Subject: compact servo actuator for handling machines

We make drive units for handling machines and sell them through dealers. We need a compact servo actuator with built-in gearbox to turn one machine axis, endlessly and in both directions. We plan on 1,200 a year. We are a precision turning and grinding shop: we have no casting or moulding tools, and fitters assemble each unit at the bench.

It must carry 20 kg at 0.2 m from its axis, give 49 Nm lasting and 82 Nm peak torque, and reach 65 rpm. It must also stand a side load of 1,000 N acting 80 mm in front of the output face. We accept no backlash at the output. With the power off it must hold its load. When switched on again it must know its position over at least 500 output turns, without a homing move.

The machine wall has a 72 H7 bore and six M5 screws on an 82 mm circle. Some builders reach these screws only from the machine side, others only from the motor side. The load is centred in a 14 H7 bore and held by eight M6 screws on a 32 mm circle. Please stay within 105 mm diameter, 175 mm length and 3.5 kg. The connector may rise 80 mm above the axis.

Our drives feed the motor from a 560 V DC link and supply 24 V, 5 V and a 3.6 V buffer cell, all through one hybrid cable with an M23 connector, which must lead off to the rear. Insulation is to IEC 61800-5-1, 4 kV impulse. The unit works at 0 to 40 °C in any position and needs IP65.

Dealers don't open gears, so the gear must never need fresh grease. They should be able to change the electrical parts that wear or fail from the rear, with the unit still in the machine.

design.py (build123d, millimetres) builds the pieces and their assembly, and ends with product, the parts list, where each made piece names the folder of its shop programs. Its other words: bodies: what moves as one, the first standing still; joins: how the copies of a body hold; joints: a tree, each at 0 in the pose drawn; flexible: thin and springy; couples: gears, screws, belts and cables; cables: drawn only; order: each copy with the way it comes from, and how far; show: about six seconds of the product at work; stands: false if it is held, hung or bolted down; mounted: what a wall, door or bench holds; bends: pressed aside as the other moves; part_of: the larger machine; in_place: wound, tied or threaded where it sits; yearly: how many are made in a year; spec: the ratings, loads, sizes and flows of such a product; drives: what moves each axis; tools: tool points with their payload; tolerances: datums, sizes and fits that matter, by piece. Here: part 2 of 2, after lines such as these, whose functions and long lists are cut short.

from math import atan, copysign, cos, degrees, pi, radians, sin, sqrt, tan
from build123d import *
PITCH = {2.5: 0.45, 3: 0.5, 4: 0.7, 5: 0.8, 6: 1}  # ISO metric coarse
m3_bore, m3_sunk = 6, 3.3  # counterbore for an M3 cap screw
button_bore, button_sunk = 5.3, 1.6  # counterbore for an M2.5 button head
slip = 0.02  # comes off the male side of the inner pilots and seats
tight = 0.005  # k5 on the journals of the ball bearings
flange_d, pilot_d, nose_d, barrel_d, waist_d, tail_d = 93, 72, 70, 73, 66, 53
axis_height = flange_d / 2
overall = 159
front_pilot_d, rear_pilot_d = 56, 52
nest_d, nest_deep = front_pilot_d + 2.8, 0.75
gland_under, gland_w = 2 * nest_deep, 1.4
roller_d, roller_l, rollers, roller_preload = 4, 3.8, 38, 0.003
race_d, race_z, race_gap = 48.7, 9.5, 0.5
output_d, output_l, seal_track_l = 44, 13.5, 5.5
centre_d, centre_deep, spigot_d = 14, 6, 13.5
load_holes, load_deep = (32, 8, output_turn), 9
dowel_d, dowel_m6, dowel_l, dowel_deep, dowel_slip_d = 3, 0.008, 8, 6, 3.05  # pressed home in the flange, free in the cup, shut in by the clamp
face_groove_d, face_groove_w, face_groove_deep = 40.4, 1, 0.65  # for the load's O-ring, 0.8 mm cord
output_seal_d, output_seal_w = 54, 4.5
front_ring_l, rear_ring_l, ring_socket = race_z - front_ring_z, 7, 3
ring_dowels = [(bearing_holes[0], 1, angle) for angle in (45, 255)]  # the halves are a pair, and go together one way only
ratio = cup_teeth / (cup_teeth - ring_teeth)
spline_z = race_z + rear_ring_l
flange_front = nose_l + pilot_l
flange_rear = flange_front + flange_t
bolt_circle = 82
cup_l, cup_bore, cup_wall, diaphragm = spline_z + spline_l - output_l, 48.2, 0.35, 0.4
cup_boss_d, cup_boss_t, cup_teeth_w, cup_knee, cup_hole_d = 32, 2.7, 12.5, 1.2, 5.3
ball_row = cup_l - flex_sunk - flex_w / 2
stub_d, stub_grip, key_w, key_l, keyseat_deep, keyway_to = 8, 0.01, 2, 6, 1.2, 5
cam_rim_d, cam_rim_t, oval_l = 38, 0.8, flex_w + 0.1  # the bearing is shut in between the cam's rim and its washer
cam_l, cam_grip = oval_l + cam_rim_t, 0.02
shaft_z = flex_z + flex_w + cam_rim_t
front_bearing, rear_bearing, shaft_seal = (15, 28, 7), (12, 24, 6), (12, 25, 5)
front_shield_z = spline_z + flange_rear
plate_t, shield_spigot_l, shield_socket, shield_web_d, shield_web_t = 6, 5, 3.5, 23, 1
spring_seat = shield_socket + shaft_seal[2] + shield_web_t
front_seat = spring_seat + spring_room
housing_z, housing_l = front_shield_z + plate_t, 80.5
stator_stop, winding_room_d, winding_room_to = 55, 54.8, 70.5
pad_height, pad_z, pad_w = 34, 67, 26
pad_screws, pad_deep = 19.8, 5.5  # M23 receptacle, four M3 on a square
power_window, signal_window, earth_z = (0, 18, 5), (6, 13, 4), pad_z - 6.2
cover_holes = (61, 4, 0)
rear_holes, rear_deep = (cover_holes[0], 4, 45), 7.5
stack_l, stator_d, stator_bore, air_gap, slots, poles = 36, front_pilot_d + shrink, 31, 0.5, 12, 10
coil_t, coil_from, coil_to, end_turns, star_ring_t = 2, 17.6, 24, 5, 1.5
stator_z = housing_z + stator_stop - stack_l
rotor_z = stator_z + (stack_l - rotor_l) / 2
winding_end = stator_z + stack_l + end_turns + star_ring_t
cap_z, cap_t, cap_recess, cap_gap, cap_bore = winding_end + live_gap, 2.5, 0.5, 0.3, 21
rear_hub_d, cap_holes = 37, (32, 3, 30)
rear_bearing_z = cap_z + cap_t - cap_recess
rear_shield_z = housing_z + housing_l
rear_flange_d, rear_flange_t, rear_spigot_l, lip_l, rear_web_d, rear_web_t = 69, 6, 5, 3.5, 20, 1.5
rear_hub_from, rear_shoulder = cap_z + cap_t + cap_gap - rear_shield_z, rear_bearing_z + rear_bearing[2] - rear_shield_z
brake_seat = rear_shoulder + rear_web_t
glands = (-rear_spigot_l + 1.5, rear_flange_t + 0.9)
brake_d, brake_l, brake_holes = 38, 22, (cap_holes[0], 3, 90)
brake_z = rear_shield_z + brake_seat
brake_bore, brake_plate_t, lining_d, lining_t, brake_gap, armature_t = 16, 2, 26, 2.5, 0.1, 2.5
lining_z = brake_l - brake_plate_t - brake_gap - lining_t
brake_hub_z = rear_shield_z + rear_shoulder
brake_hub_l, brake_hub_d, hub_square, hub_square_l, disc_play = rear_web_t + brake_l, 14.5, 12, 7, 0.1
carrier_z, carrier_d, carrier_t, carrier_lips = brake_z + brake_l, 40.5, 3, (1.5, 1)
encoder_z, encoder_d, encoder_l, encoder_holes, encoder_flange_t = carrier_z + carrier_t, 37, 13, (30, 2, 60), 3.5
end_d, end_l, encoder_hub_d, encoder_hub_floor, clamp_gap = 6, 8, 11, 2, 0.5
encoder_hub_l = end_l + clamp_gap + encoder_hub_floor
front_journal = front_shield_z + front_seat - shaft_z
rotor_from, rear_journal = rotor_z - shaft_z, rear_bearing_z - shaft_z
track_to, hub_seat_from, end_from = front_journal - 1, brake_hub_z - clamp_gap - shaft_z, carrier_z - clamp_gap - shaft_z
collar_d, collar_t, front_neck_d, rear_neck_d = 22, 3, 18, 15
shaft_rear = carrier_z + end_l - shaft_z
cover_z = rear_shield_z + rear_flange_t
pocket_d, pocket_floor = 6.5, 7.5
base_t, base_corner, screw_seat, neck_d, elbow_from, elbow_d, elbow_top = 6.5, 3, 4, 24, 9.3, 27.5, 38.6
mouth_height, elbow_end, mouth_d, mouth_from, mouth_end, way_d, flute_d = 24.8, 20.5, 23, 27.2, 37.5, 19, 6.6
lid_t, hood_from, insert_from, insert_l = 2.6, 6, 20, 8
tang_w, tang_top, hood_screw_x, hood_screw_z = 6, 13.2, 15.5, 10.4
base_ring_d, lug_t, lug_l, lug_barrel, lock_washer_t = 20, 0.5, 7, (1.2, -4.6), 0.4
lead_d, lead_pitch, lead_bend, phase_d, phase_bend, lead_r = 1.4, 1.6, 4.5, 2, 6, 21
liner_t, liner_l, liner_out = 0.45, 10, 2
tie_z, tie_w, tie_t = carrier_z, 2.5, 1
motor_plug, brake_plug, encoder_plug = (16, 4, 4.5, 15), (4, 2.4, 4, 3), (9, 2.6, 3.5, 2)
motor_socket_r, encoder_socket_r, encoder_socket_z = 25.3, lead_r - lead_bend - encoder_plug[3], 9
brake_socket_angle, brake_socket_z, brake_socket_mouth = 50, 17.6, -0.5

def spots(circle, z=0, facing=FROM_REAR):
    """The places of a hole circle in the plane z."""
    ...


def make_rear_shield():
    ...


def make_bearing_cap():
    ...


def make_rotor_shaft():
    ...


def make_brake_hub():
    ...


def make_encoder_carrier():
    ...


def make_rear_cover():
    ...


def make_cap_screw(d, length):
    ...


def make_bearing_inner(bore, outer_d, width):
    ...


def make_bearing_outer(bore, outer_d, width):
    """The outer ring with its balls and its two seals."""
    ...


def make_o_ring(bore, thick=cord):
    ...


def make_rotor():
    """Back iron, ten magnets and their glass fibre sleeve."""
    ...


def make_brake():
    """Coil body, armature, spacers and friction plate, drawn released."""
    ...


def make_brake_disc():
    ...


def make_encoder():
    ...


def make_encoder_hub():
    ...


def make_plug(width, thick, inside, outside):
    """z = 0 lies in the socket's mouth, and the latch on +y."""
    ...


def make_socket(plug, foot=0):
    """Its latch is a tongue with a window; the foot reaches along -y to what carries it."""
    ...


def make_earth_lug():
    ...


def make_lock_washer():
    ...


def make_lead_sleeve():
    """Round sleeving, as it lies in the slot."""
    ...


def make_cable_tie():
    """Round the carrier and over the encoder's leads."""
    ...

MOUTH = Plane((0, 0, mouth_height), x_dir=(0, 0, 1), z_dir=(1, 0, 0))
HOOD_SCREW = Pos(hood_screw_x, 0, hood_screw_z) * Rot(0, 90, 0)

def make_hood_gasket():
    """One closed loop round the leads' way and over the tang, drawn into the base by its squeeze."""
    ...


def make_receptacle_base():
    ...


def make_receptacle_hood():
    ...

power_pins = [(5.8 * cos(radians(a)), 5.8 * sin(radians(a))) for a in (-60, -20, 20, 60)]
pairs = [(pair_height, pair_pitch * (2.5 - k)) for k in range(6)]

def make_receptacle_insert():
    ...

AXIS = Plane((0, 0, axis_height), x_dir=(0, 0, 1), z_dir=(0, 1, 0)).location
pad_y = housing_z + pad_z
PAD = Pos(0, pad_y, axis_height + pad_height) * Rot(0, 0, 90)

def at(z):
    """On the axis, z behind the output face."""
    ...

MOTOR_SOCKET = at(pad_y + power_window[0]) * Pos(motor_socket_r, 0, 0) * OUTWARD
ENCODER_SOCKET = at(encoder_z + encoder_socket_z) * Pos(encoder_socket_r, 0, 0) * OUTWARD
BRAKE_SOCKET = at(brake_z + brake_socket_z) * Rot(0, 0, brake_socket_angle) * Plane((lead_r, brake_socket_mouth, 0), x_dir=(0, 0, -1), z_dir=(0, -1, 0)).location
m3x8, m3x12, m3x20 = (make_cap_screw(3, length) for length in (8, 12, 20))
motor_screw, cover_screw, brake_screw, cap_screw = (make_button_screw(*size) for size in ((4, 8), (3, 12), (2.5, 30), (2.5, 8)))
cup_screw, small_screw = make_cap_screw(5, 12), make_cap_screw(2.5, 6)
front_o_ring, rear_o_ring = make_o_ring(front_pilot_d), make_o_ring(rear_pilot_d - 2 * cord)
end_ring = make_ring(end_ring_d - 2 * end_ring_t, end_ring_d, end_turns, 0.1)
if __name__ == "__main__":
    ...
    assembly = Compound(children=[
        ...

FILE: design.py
        *[at(z) * end_ring for z in (stator_z - end_turns, stator_z + stack_l)],  # End ring
        MOTOR_SOCKET * make_socket(motor_plug, pad_y + power_window[0] - winding_end),  # Motor socket-1
        MOTOR_SOCKET * make_plug(*motor_plug),  # Motor plug-1
        at(rotor_z) * make_rotor(),  # Rotor-1
        at(shaft_z) * make_rotor_shaft(),  # Rotor shaft-1
        at(rear_bearing_z) * make_bearing_inner(*rear_bearing),  # Rear bearing inner ring-1
        at(rear_bearing_z) * make_bearing_outer(*rear_bearing),  # Rear bearing outer ring-1
        at(cap_z) * make_bearing_cap(),  # Bearing cap-1
        *[AXIS * place * cap_screw for place in spots(cap_holes, brake_z - button_sunk)],  # Cap screw, thread lock
        at(rear_shield_z) * make_rear_shield(),  # Rear shield-1
        *[AXIS * place * m3x8 for place in spots(rear_holes, cover_z - m3_sunk)],  # Shield screw
        at(brake_z) * make_brake(),  # Brake-1
        at(brake_z + lining_z) * make_brake_disc(),  # Brake disc-1
        BRAKE_SOCKET * make_socket(brake_plug),  # Brake socket-1
        BRAKE_SOCKET * make_plug(*brake_plug),  # Brake plug-1
        at(brake_hub_z) * make_brake_hub(),  # Brake hub-1
        at(carrier_z) * make_encoder_carrier(),  # Encoder carrier-1
        *[AXIS * place * brake_screw for place in spots(brake_holes, encoder_z - button_sunk)],  # Brake screw
        at(encoder_z) * make_encoder(),  # Encoder-1
        at(carrier_z) * make_encoder_hub(),  # Encoder hub-1
        *[AXIS * place * small_screw for place in spots(encoder_holes, encoder_z + encoder_flange_t)],  # Encoder screw, thread lock
        at(carrier_z + encoder_hub_l) * m3x8,  # Hub screw, thread lock-1
        ENCODER_SOCKET * make_socket(encoder_plug),  # Encoder socket-1
        ENCODER_SOCKET * make_plug(*encoder_plug),  # Encoder plug-1
        at(cover_z) * make_rear_cover(),  # Rear cover-1
        *[AXIS * place * cover_screw for place in spots(cover_holes, cover_z + pocket_floor)],  # Cover screw
        *[at(z) * front_o_ring for z in (spline_z - nest_deep / 2, front_shield_z + nest_deep / 2, housing_z + nest_deep / 2)],  # Front O-ring
        *[at(rear_shield_z + z + gland_w / 2) * rear_o_ring for z in glands],  # Rear O-ring
        PAD * Pos(0, 0, nest_deep / 2) * make_o_ring(base_ring_d),  # Base O-ring-1
        PAD * make_receptacle_base(),  # Receptacle base-1
        PAD * make_receptacle_hood(),  # Receptacle hood-1
        PAD * make_hood_gasket(),  # Hood gasket-1
        PAD * HOOD_SCREW * small_screw,  # Hood screw-1
        PAD * MOUTH.offset(insert_from).location * make_receptacle_insert(),  # Receptacle insert-1
        PAD * MOUTH.offset(mouth_from - 1.3).location * make_o_ring(mouth_d - 2.4, 1.2),  # Receptacle seal-1
        *[PAD * Pos(0, 0, screw_seat) * place * m3x8 for place in GridLocations(pad_screws, pad_screws, 2, 2)],  # Receptacle screw
        PAD * Pos(earth_z - pad_z, 0, 0) * make_lock_washer(),  # Earth washer-1
        PAD * Pos(earth_z - pad_z, 0, lock_washer_t) * make_earth_lug(),  # Earth lug-1
        PAD * Pos(earth_z - pad_z, 0, lock_washer_t + lug_t) * make_cap_screw(3, 6),  # Earth screw-1
        PAD * Pos(signal_window[0], 0, liner_out) * make_lead_sleeve(),  # Lead sleeve-1
        at(tie_z) * make_cable_tie(),  # Cable tie-1
    ])


def copies(name, count):
    return [f"{name}-{k + 1}" for k in range(count)]


def made(folder, material, finish, **more):
    return {"folder": folder, "material": material, "finish": finish, **more}


FORWARD, REARWARD, UP, DOWN = [0, -1, 0], [0, 1, 0], [0, 0, 1], [0, 0, -1]


power_row, signal_row = pad_y + power_window[0], pad_y + signal_window[0]
phase_places, thermistor_place, service_loop = (0.4, -2.8, -6), 6.2, 5  # across the motor plug, and how far its leads bow out above it


def lead(pin, row, finish, onward, d=lead_d, bend=lead_bend):
    """A lead from its pin, forward to the row in which it drops, and onward through points (x, y, height above the axis, direction)."""
    x, height = -pin[1], pad_height + mouth_height + pin[0]
    points = [(x, pad_y + insert_from, height, FORWARD), (x, row + bend, height, FORWARD), (x, row, height - bend, DOWN), *onward]
    return {"d": d, "finish": finish, "through": [["frame", [x, y, axis_height + height], way] for x, y, height, way in points]}


def to_motor_plug(pin, x, finish, *size, loop=service_loop):
    return lead(pin, power_row - loop, finish, [(x, power_row, motor_socket_r + motor_plug[3], DOWN)], *size)


def to_earth(pin, finish):
    y = housing_z + earth_z + lug_barrel[0]
    return lead(pin, y, finish, [(-lug_barrel[1], y, pad_height + lock_washer_t + lug_l, DOWN)], phase_d, phase_bend)


def through_windows(x):
    """Down through the sleeve, and rearward through the rear shield."""
    return [(x, signal_row, pad_height + liner_out, DOWN), (x, signal_row, lead_r + lead_bend, DOWN), (x, signal_row + lead_bend, lead_r, REARWARD)]


def to_brake(pin, x, finish):
    y, half_way = brake_z + brake_socket_z, radians(brake_socket_angle / 2)
    end = (BRAKE_SOCKET * Pos(0, 0, brake_plug[3])).position
    return lead(pin, signal_row, finish, [*through_windows(x), (x, y - lead_bend - 1, lead_r, REARWARD),
                                          ((lead_r + 0.5) * sin(half_way), y, (lead_r + 0.5) * cos(half_way), [cos(half_way), 0, -sin(half_way)]),
                                          (end.X, y, end.Z - axis_height, [-v for v in brake_plug_way])])


def to_encoder(pin, x, finish):
    y = encoder_z + encoder_socket_z
    return lead(pin, signal_row, finish, [*through_windows(x), (x, y - lead_bend, lead_r, REARWARD), (x, y, lead_r - lead_bend, DOWN)])


brake_plug_way = list(Plane(BRAKE_SOCKET).z_dir)
motor = "frameless servo motor 56 x 36, 12 slots, 10 poles, 560 V link, 0.7 Nm, 1.3 Nm peak, 6500 rpm, with double insulated thermistor, insulating end rings for 4 kV impulse, and socket"
brake = "spring-applied holding brake 38 x 22, 0.9 Nm, 24 V 8 W, for a 12 mm square hub, with socket"
encoder = "inductive multi-turn absolute encoder 37 x 13, 18 bit and 65536 turns, battery buffered, EnDat 2.2, 5 V, 12000 rpm, end float +-0.3, 115 C"
grease = "strain wave gear grease, lithium soap, NLGI 2, -10 to 110 C"
wave_bearing = "flexible ball bearing 35 x 48.2 x 8"
receptacle = "M23 angled hybrid receptacle, 4 power pins 630 V 14 A and 12 signal pins, IP67"
on_axis = [0, race_z, axis_height]


def fit(d, z, size, position=0.02):
    """A round seat of diameter d at z; a negative d takes it on the side away from the receptacle."""
    return {"at": [d / 2, 0, z], "size": size, "position": position, "ra": 0.8}


def level(d, z, band):
    """A plane face at z, and how far it may be off its place."""
    return {"at": [d / 2, 0, z], "place": band}


def pin_hole(circle, z, size, position):
    centre = spots(circle, z)[0].position
    return {"at": list(centre), "d": dowel_d, "size": size, "position": position}


def drawing(face_d, face_z, *features, **notes):
    """Datum A is the face that the piece seats on, B the first of its round seats. Cones, teeth and the oval have their limits in a note."""
    return {"general": "ISO 2768-mK", "datums": [[face_d / 2, 0, face_z], features[0]["at"]], "features": list(features), **notes}


raceway = "+-0.005 over rollers, run-out 0.005 to A and B, Ra 0.2; measured, and the rollers' class picked for 0.002 to 0.004 of preload"
teeth = "+-0.01 by pins, run-out 0.01 to the ground or bored seats; sorted into classes of 0.004 and paired for no backlash"


product = {
    "name": "Servo actuator with strain wave gear, size 20, 100:1",
    "yearly": 1200,
    "pieces": {
        "Output flange": made("output_flange", "bearing steel 100Cr6", "#4d5454 steel"),
        "Front outer ring": made("front_outer_ring", "bearing steel 100Cr6", "#4d5454 steel"),
        "Rear outer ring": made("rear_outer_ring", "bearing steel 100Cr6", "#4d5454 steel"),
        "Circular spline": made("circular_spline", "ductile iron", "#80858d nickel"),  # EN-GJS-700-2; its graphite keeps the steel cup from galling
        "Flexspline": made("flexspline", "alloy steel 42CrMo4", "steel", flexible=True),
        "Cup clamp": made("cup_clamp", "steel C45", "blackened steel"),
        "Wave generator cam": made("cam", "alloy steel 42CrMo4", "steel"),
        "Cam washer": made("cam_washer", "steel C45", "blackened steel"),
        "Front shield": made("front_shield", "aluminium 6061-T6", "#8a8f96 aluminium"),
        "Motor housing": made("motor_housing", "aluminium 6061-T6", "#6b7277 paint"),  # bare at its seats, its threads and the earth lug
        "Rear shield": made("rear_shield", "aluminium 6061-T6", "aluminium"),
        "Rotor shaft": made("rotor_shaft", "alloy steel 42CrMo4", "steel"),
        "Bearing cap": made("bearing_cap", "steel C45", "zinc steel"),
        "Brake hub": made("brake_hub", "steel C45", "blackened steel"),
        "Encoder carrier": made("encoder_carrier", "steel C45", "zinc steel"),
        "Rear cover": made("rear_cover", "aluminium 6061-T6", "#c8007a paint"),
        "Roller": {"bought": "cylindrical bearing roller 4 x 3.8, grade G1, in classes of 0.001", "material": "bearing steel 100Cr6", "finish": "steel", "grams": 0.36},
        "Wave bearing inner ring": {"bought": wave_bearing, "material": "bearing steel 100Cr6", "finish": "steel", "grams": 10},
        "Wave bearing balls": {"bought": wave_bearing, "material": "bearing steel 100Cr6", "finish": "chrome", "grams": 7},
        "Wave bearing outer ring": {"bought": wave_bearing, "material": "bearing steel 100Cr6", "finish": "steel", "grams": 13},
        "Front bearing inner ring": {"bought": "BEARING 6902"},
        "Front bearing outer ring": {"bought": "BEARING 6902"},
        "Rear bearing inner ring": {"bought": "BEARING 6901"},
        "Rear bearing outer ring": {"bought": "BEARING 6901"},
        "Stator": {"bought": motor, "material": "electrical steel M270-35A", "finish": "dark grey steel", "grams": 300},
        "Stator winding": {"bought": motor, "material": "copper", "finish": "copper", "grams": 145},
        "End ring": {"bought": motor, "material": "PA6-GF30 V0", "finish": "white plastic", "grams": 0.7},
        "Motor socket": {"bought": motor, "material": "PA6-GF30 V0", "finish": "black plastic", "grams": 0.8},
        "Motor plug": {"bought": "keyed latching plug, 3 power contacts 630 V 8 A and 2 signal contacts behind a barrier, 150 C", "material": "PA6-GF30 V0", "finish": "black plastic", "grams": 2},
        "Rotor": {"bought": motor, "material": "NdFeB on steel", "finish": "nickel", "grams": 103},
        "Brake": {"bought": brake, "material": "steel", "finish": "zinc steel", "grams": 135},
        "Brake disc": {"bought": brake, "material": "phenolic laminate", "finish": "dark grey plastic", "grams": 2},
        "Brake socket": {"bought": brake, "material": "PA6-GF30 V0", "finish": "white plastic", "grams": 0.1},
        "Brake plug": {"bought": "keyed latching plug, 2 ways, 2 mm pitch, 50 V 2 A, 125 C", "material": "PA6-GF30 V0", "finish": "white plastic", "grams": 0.1},
        "Encoder": {"bought": encoder, "material": "aluminium", "finish": "aluminium", "grams": 18},
        "Encoder hub": {"bought": encoder, "material": "steel", "finish": "steel", "grams": 5},
        "Encoder socket": {"bought": encoder, "material": "PA6-GF30 V0", "finish": "white plastic", "grams": 0.15},
        "Encoder plug": {"bought": "keyed latching plug, 8 ways, 1 mm pitch, gold plated, 125 C", "material": "PA6-GF30 V0", "finish": "white plastic", "grams": 0.15},
        "Cup grease": {"bought": grease, "material": "grease", "finish": "#d8b43c plastic", "grams": 8},
        "Ring grease": {"bought": grease, "material": "grease", "finish": "#d8b43c plastic", "grams": 5},
        "Receptacle base": {"bought": receptacle, "material": "zinc", "finish": "zinc steel", "grams": 45,
                            "threads": [{"male": False, "d": 2.5, "pitch": PITCH[2.5], "from": [pad_w / 2, 0, hood_screw_z], "to": [way_d / 2, 0, hood_screw_z]}]},
        "Receptacle hood": {"bought": receptacle, "material": "zinc", "finish": "zinc steel", "grams": 55},
        "Receptacle insert": {"bought": receptacle, "material": "PA6-GF30 V0", "finish": "black plastic", "grams": 8},
        "Receptacle seal": {"bought": receptacle, "material": "rubber FKM", "finish": "black rubber", "grams": 0.2},
        "Hood gasket": {"bought": receptacle, "material": "rubber FKM", "finish": "black rubber", "grams": 0.1},
        "Earth lug": {"bought": "ring terminal M3, bent 90 degrees, 0.5 mm2", "material": "copper", "finish": "tin", "grams": 0.4},
        "Earth washer": {"bought": "serrated lock washer DIN 6798 A 3.2", "material": "spring steel", "finish": "zinc steel", "grams": 0.05},
        "Lead sleeve": {"bought": "silicone insulating sleeving 9 x 0.45, 4 kV", "material": "silicone", "finish": "white rubber", "grams": 0.2},
        "Cable tie": {"bought": "cable tie 2.5 x 160, heat stabilised", "material": "PA6", "finish": "black plastic", "grams": 0.4},
        "Output seal": {"bought": "radial shaft seal 44 x 54 x 4.5 NBR", "material": "rubber NBR", "finish": "#3c4240 rubber", "grams": 6},
        "Shaft seal": {"bought": "radial shaft seal 12 x 25 x 5 FKM", "material": "rubber FKM", "finish": "brown rubber", "grams": 4},
        "Front O-ring": {"bought": "ORING 56x1", "material": "rubber NBR"},
        "Rear O-ring": {"bought": "ORING 50x1", "material": "rubber NBR"},
        "Split O-ring": {"bought": "ORING 57.5x0.8", "material": "rubber NBR"},
        "Clamp O-ring": {"bought": "ORING 11.5x1", "material": "rubber NBR"},
        "Base O-ring": {"bought": "ORING 20x1", "material": "rubber NBR"},
        "Wave spring": {"bought": "wave spring 27 x 23 x 0.3, free height 2.8, 40 N at 1.5", "material": "spring steel", "finish": "steel", "grams": 0.3, "flexible": True},
        "Key": {"bought": "parallel key DIN 6885 A 2 x 2 x 6", "material": "steel C45", "finish": "steel", "grams": 0.2},
        "Dowel": {"bought": "ISO2338 3x8"},
        "Ring dowel": {"bought": "ISO2338 3x8"},
        # Every screw but the earth's is set with thread lock; on the cup's screws it also seals the threads.
        "Ring screw": {"bought": "ISO4762 M3x12", "finish": "zinc steel"},
        "Bearing screw": {"bought": "ISO4762 M3x20", "finish": "zinc steel"},
        "Cup screw, thread lock": {"bought": "ISO4762 M5x12", "finish": "blackened steel"},
        "Cam screw, thread lock": {"bought": "ISO4762 M3x8", "finish": "zinc steel"},
        "Motor screw, thread lock": {"bought": "ISO7380 M4x8", "finish": "blackened steel"},
        "Housing screw": {"bought": "ISO4762 M3x8", "finish": "zinc steel"},
        "Shield screw": {"bought": "ISO4762 M3x8", "finish": "zinc steel"},
        "Cap screw, thread lock": {"bought": "ISO7380 M2.5x8", "finish": "zinc steel"},
        "Brake screw": {"bought": "ISO7380 M2.5x30", "finish": "zinc steel"},
        "Encoder screw, thread lock": {"bought": "ISO4762 M2.5x6", "finish": "zinc steel"},
        "Hub screw, thread lock": {"bought": "ISO4762 M3x8", "finish": "zinc steel"},
        "Cover screw": {"bought": "ISO7380 M3x12", "finish": "blackened steel"},
        "Receptacle screw": {"bought": "ISO4762 M3x8", "finish": "zinc steel"},
        "Hood screw": {"bought": "ISO4762 M2.5x6", "finish": "zinc steel"},
        "Earth screw": {"bought": "ISO4762 M3x6", "finish": "zinc steel"},
    },
    "bodies": {
        "frame": ["Circular spline-1"],
        "output": ["Output flange-1", "Flexspline-1", "Cup clamp-1", "Cup grease-1", *copies("Dowel", 2), *copies("Cup screw, thread lock", 8)],
        "rotor": ["Rotor shaft-1", "Rotor-1", "Wave generator cam-1", "Wave bearing inner ring-1", "Wave bearing balls-1", "Wave bearing outer ring-1", "Cam washer-1", "Cam screw, thread lock-1",
                  *copies("Key", 2), "Front bearing inner ring-1", "Rear bearing inner ring-1", "Brake hub-1", "Brake disc-1", "Encoder hub-1", "Hub screw, thread lock-1"],
    },
    "joins": [
        ["Output seal-1", "Front outer ring-1", "press"], ["Shaft seal-1", "Front shield-1", "press"],
        ["Stator-1", "Motor housing-1", "press"],  # shrunk into the housing at 150 C
        *[[ring, "Stator-1", "glue"] for ring in copies("End ring", 2)],
        ["Rotor-1", "Rotor shaft-1", "glue"], ["Wave generator cam-1", "Rotor shaft-1", "press"], ["Wave bearing inner ring-1", "Wave generator cam-1", "press"],
        ["Front bearing inner ring-1", "Rotor shaft-1", "press"], ["Rear bearing inner ring-1", "Rotor shaft-1", "press"],
        *[[pin, "Output flange-1", "press"] for pin in copies("Dowel", 2)],
        *[[pin, "Rear outer ring-1", "press"] for pin in copies("Ring dowel", 2)],
        ["Lead sleeve-1", "Motor housing-1", "glue"], ["Cable tie-1", "Encoder carrier-1", "tie"],
        *[[f"{unit} plug-1", f"{unit} socket-1", "snap"] for unit in ("Motor", "Brake", "Encoder")],
    ],
    "joints": [
        {"name": "output", "type": "hinge", "on": "frame", "moves": "output", "at": on_axis, "axis": REARWARD},
        {"name": "rotor", "type": "hinge", "on": "frame", "moves": "rotor", "at": [0, stator_z, axis_height], "axis": REARWARD},
    ],
    "couples": [{"follows": "rotor", "drive": "output", "ratio": ratio, "between": ["Wave bearing outer ring-1", "Flexspline-1"]}],
    "bends": [["Flexspline-1", "Wave bearing outer ring-1"], ["Flexspline-1", "Circular spline-1"]],
    "drives": [{"joint": "output", "by": ["Stator-1", "Rotor-1"], "rated": 49, "peak": 82, "speed": 390, "brake": True}],
    "tools": [{"on": "Output flange-1", "at": [0, 0, axis_height], "payload_kg": 20}],
    # All supplies come from the drive in the cabinet, through the receptacle. Its stop circuit takes the torque off and drops the brake.
    #   motor       560 V link, 2 A lasting, 4 A peak   drive's inverter       U, V, W on three power pins (14 A) to the motor plug; 0.5 mm2, double insulated for 1000 V
    #   earth                                           drive's earth bar      fourth power pin to the lug on the housing, 0.5 mm2
    #   thermistor  5 V, 1 mA                           drive's sensor input   signal pair 6 to the motor plug
    #   brake       24 V, 0.33 A                        drive's brake output   signal pair 5 to the brake plug
    #   encoder     5 V, 100 mA                         drive's EnDat input    supply on signal pair 1, clock on 3, data on 4, screened, to the encoder plug
    #   turn count  3.6 V, 0.02 mA with the drive off   drive's buffer cell    signal pair 2 to the encoder plug
    # The 65536 motor turns that the encoder counts are 655 of the output; its zero and the commutation angle are stored in it through the cable.
    # Fuses, current limits and the thermistor's trip are the drive's. Each twisted pair is drawn as one lead
    "cables": [
        to_motor_plug(power_pins[1], phase_places[0], "black rubber", phase_d, phase_bend),  # phase U
        to_motor_plug(power_pins[2], phase_places[1], "brown rubber", phase_d, phase_bend),  # phase V
        to_motor_plug(power_pins[3], phase_places[2], "grey rubber", phase_d, phase_bend),  # phase W
        to_earth(power_pins[0], "green rubber"),  # protective earth
        to_encoder(pairs[0], -1.5 * lead_pitch, "red rubber"),  # encoder supply pair
        to_encoder(pairs[1], -0.5 * lead_pitch, "orange rubber"),  # buffer pair
        to_encoder(pairs[2], 0.5 * lead_pitch, "white rubber"),  # clock pair
        to_encoder(pairs[3], 1.5 * lead_pitch, "violet rubber"),  # data pair
        to_brake(pairs[4], 2.5 * lead_pitch, "blue rubber"),  # brake pair
        to_motor_plug(pairs[5], thermistor_place, "yellow rubber", loop=service_loop / 2),  # thermistor pair
    ],
    "order": [
        {"group": "gear", "steps": [
            {"put": ["Rear outer ring-1"]},
            {"put": copies("Ring dowel", 2), "from": REARWARD, "travel": 15},
            {"put": ["Output flange-1"], "from": FORWARD, "travel": 20},
            # The rollers go in greased. Their class is right when the closed bearing turns with 0.1 to 0.3 Nm before its seal is in.
            *[{"put": [name], "from": [sin(2 * pi * k / rollers), -1, cos(2 * pi * k / rollers)], "travel": 12} for k, name in enumerate(copies("Roller", rollers))],
            {"group": "front ring", "steps": [{"put": ["Front outer ring-1"]}, {"put": ["Split O-ring-1"], "from": REARWARD, "travel": 5}]},
            {"put": ["@front ring"], "from": FORWARD, "travel": 20},
            {"put": copies("Ring screw", 4), "from": FORWARD, "travel": 20},
            {"put": ["Output seal-1"], "from": FORWARD, "travel": 10},
            {"put": copies("Dowel", 2), "from": REARWARD, "travel": 15},
            {"put": ["Flexspline-1"], "from": REARWARD, "travel": 10},
            {"group": "clamp", "steps": [{"put": ["Cup clamp-1"]}, {"put": ["Clamp O-ring-1"], "from": FORWARD, "travel": 8}]},
            {"put": ["@clamp"], "from": REARWARD, "travel": 35},
            {"put": copies("Cup screw, thread lock", 8), "from": REARWARD, "travel": 40},
            {"put": ["Front O-ring-1"], "from": REARWARD, "travel": 30},
            {"group": "ring", "steps": [{"put": ["Circular spline-1"]}, {"put": ["Ring grease-1"], "in_place": "poured"}]},
            # Ring, cup and cam are a set, paired by measurement. An oval plug with the wave generator's outline sits in the cup while the
            # greased ring goes on, so the two zones of mesh lie opposite each other, in view; the plug is drawn out once the screws are tight.
            {"put": ["@ring"], "from": REARWARD, "travel": 30},
            {"put": copies("Bearing screw", 12), "from": FORWARD, "travel": 30},
            {"put": ["Cup grease-1"], "in_place": "poured"},
        ]},
        {"group": "front end", "steps": [
            {"put": ["Front shield-1"]},
            {"put": ["Wave spring-1"], "from": REARWARD, "travel": 12},
            {"put": ["Front O-ring-3"], "from": REARWARD, "travel": 15},
        ]},
        {"group": "rear end", "steps": [
            {"put": ["Rear shield-1"]},
            {"put": ["Rear O-ring-1"], "from": FORWARD, "travel": 15},
            {"put": ["Rear O-ring-2"], "from": REARWARD, "travel": 10},
            {"put": ["Rear bearing inner ring-1", "Rear bearing outer ring-1"], "from": FORWARD, "travel": 12},
            {"put": ["Bearing cap-1"], "from": FORWARD, "travel": 10},
            {"put": copies("Cap screw, thread lock", 3), "from": REARWARD, "travel": 30},
        ]},
        {"group": "rotor", "steps": [
            {"put": ["Rotor shaft-1"]},
            {"put": copies("Key", 2), "from": UP, "travel": 15},
            {"put": ["Rotor-1"], "from": FORWARD, "travel": 70},
            {"put": ["Front bearing inner ring-1", "Front bearing outer ring-1"], "from": FORWARD, "travel": 30},
            {"put": ["@rear end"], "from": REARWARD, "travel": 45},  # pressed on by the bearing's inner ring
        ]},
        {"group": "wave generator", "steps": [
            {"put": ["Wave generator cam-1"]},
            {"put": ["Wave bearing inner ring-1", "Wave bearing balls-1", "Wave bearing outer ring-1"], "from": FORWARD, "travel": 12},
        ]},
        {"put": ["Motor housing-1"]},
        {"put": ["Stator-1", "Stator winding-1", *copies("End ring", 2), "Motor socket-1"], "from": FORWARD, "travel": 75},  # clocked by its socket, under the window
        {"put": ["@front end"], "from": FORWARD, "travel": 20},
        {"put": copies("Housing screw", 6), "from": FORWARD, "travel": 25},
        # The receptacle's hood comes wired, with its three plugs and the earth lug. They go in through the open base while the motor is
        # still empty and open at the rear, where the leads of brake and encoder then hang out.
        {"put": ["Base O-ring-1"], "from": UP, "travel": 15},
        {"put": ["Receptacle base-1"], "from": UP, "travel": 15},
        {"put": copies("Receptacle screw", 4), "from": UP, "travel": 45},
        {"put": ["Earth washer-1"], "from": UP, "travel": 45},
        {"put": ["Earth lug-1"], "from": UP, "travel": 45},
        {"put": ["Earth screw-1"], "from": UP, "travel": 45},
        {"put": ["Lead sleeve-1"], "from": UP, "travel": 50},
        {"put": ["Motor plug-1"], "from": UP, "travel": 55},
        {"put": ["Receptacle hood-1", "Hood gasket-1", "Receptacle insert-1", "Receptacle seal-1"], "from": UP, "travel": 35},
        {"put": ["Hood screw-1"], "from": REARWARD, "travel": 35},
        # The rotor goes in on a guide. The two plugs pass the rear shield's window in the open, while it stands 20 short of the housing.
        {"put": ["@rotor"], "from": REARWARD, "travel": 100},
        {"put": copies("Shield screw", 4), "from": REARWARD, "travel": 25},
        {"put": ["Shaft seal-1"], "from": FORWARD, "travel": 20},
        {"put": ["Brake hub-1"], "from": REARWARD, "travel": 35},
        {"put": ["Brake-1", "Brake disc-1", "Brake socket-1"], "from": REARWARD, "travel": 35},
        {"put": ["Encoder carrier-1"], "from": REARWARD, "travel": 15},
        {"put": copies("Brake screw", 3), "from": REARWARD, "travel": 40},
        {"put": ["Encoder-1", "Encoder hub-1", "Encoder socket-1"], "from": REARWARD, "travel": 15},
        {"put": copies("Encoder screw, thread lock", 2), "from": REARWARD, "travel": 20},
        {"put": ["Hub screw, thread lock-1"], "from": REARWARD, "travel": 20},
        {"put": ["Brake plug-1"], "from": brake_plug_way, "travel": 4.5},
        {"put": ["Encoder plug-1"], "from": UP, "travel": 10},
        {"put": ["Cable tie-1"], "in_place": "tied"},
        {"put": ["Rear cover-1"], "from": REARWARD, "travel": 35},
        {"put": copies("Cover screw", 4), "from": REARWARD, "travel": 45},
        {"put": ["@wave generator"], "from": FORWARD, "travel": 15},  # greased, and drawn on by the shaft's thread, so no force passes the bearings
        {"put": ["Cam washer-1"], "from": FORWARD, "travel": 10},
        {"put": ["Cam screw, thread lock-1"], "from": FORWARD, "travel": 15},
        {"put": ["Front O-ring-2"], "from": FORWARD, "travel": 20},
        # The rotor turns slowly while the gear goes on and its screws are tightened, so that the cam centres the motor within the pilot's play.
        {"put": ["@gear"], "from": FORWARD, "travel": 20},
        {"put": copies("Motor screw, thread lock", 6), "from": FORWARD, "travel": 50},
    ],
    "tolerances": {
        "Output flange": drawing(face_groove_d - 2, 0, fit(centre_d, centre_deep / 2, "H7"), fit(output_d, seal_track_l / 2, "h8"), fit(spigot_d, output_l - 2, "H6", 0.008),
                                 raceway=raceway),
        "Front outer ring": drawing(nose_d - 1.5, front_ring_l, fit(output_seal_d, output_seal_w / 2, "H8", 0.05),
                                    *[pin_hole(circle, front_ring_l - 2, "H6", 0.01) for circle in ring_dowels], raceway=raceway),
        "Rear outer ring": drawing(nose_d - 1.5, rear_ring_l, fit(front_pilot_d, rear_ring_l - 2, "H5", 0.008), level(nose_d - 1.5, 0, 0.01),
                                   *[pin_hole(circle, 2, "JS5", 0.01) for circle in ring_dowels], raceway=raceway),
        "Circular spline": drawing(pilot_d + 2, flange_front, fit(front_pilot_d - slip, -1, "h6", 0.01), fit(pilot_d, flange_front - 2, "h7"), fit(front_pilot_d - slip, flange_rear + 1, "h6", 0.01),
                                   level(nose_d - 1.5, 0, 0.05), level(pilot_d + 2, flange_rear, 0.05), teeth=teeth),
        "Flexspline": drawing(spigot_d + 2, 0, fit(spigot_d, cup_boss_t / 2, "H7"), fit(cup_bore, ball_row, "H6", 0.012), teeth=teeth),
        "Cup clamp": drawing(spigot_d + 2, 0, fit(spigot_d - slip, -1, "h6")),
        "Wave generator cam": drawing(stub_d + 4, cam_l, fit(-stub_d, oval_l / 2, "H5", 0.008), oval="+-0.003 on both axes, form 0.004, centred on B within 0.003, Ra 0.4"),
        "Front shield": drawing(barrel_d + 1, 0, fit(front_pilot_d, shield_socket - 1, "H7"), fit(front_pilot_d - slip, plate_t + 2, "h6"), fit(front_bearing[1], front_seat + 3, "H6"),
                                level(barrel_d + 1, plate_t, 0.05), level(front_bearing[1] - 2, spring_seat, 0.05)),
        "Motor housing": drawing(nest_d + 2, 0, fit(front_pilot_d, stator_stop / 2, "H6"), fit(rear_pilot_d, housing_l - 3, "H7"),
                                 level(rear_flange_d - 2, housing_l, 0.05), level(winding_room_d + 0.5, stator_stop, 0.1)),
        "Rotor shaft": drawing(rear_neck_d - 1.5, rear_journal, fit(front_bearing[0] + tight, front_journal + 3, "js5", 0.01), fit(rear_bearing[0] + tight, rear_journal + 3, "js5", 0.01),
                               fit(stub_d + stub_grip, -0.5, "js5", 0.01), fit(stub_d - slip, end_from - 3, "h6"), fit(end_d - slip / 2, shaft_rear - 3, "h6", 0.01),
                               level(stub_d + 1.5, 0, 0.05), level(front_neck_d - 1.5, front_journal + front_bearing[2], 0.05)),
        "Rear shield": drawing(rear_pilot_d + 2, 0, fit(rear_pilot_d - slip, -1, "h6", 0.03), fit(rear_bearing[1], rear_shoulder - 3, "H7", 0.03),
                               fit(rear_pilot_d - slip, rear_flange_t + 0.4, "h8", 0.05), fit(-brake_d, brake_seat + 2, "H7", 0.03),
                               level(rear_web_d + 2, rear_shoulder, 0.05), level(rear_web_d + 2, brake_seat, 0.05)),
        "Brake hub": drawing(stub_d + 5, 0, fit(-stub_d, brake_hub_l / 2, "H7"), level(stub_d + 3.5, brake_hub_l, 0.03)),
        "Encoder carrier": drawing(brake_bore + 4, 0, fit(brake_d, -0.5, "H7"), fit(encoder_d, carrier_t + 0.3, "H7"), level(brake_bore + 4, carrier_t, 0.03)),
        "Rear cover": drawing(rear_pilot_d + 3, 0, fit(rear_pilot_d, lip_l - 1, "H8", 0.05)),
    },
    "show": [{"move": {"output": 90}, "seconds": 1}, {"move": {"output": 180}, "seconds": 1}, {"move": {"output": 360}, "seconds": 1.5}, {"move": {"output": 0}, "seconds": 2.5}],
    "stands": False,
    "mounted": ["Circular spline-1"],
    "part_of": "handling machine",
    "spec": {"grams": 3000, "ip": 65, "size": [flange_d, overall, None], "volts": 560, "rpm": 6500, "celsius": [0, 40],
             "loads": [{"joint": "output", "newton_metres": 82}, {"on": "Output flange-1", "newtons": 1000, "way": DOWN, "at": [0, race_z - 90, axis_height]}],
             "mates": [["Circular spline-1", f"PCD {bolt_circle}"], ["Output flange-1", f"PCD {load_holes[0]}"]]},
}
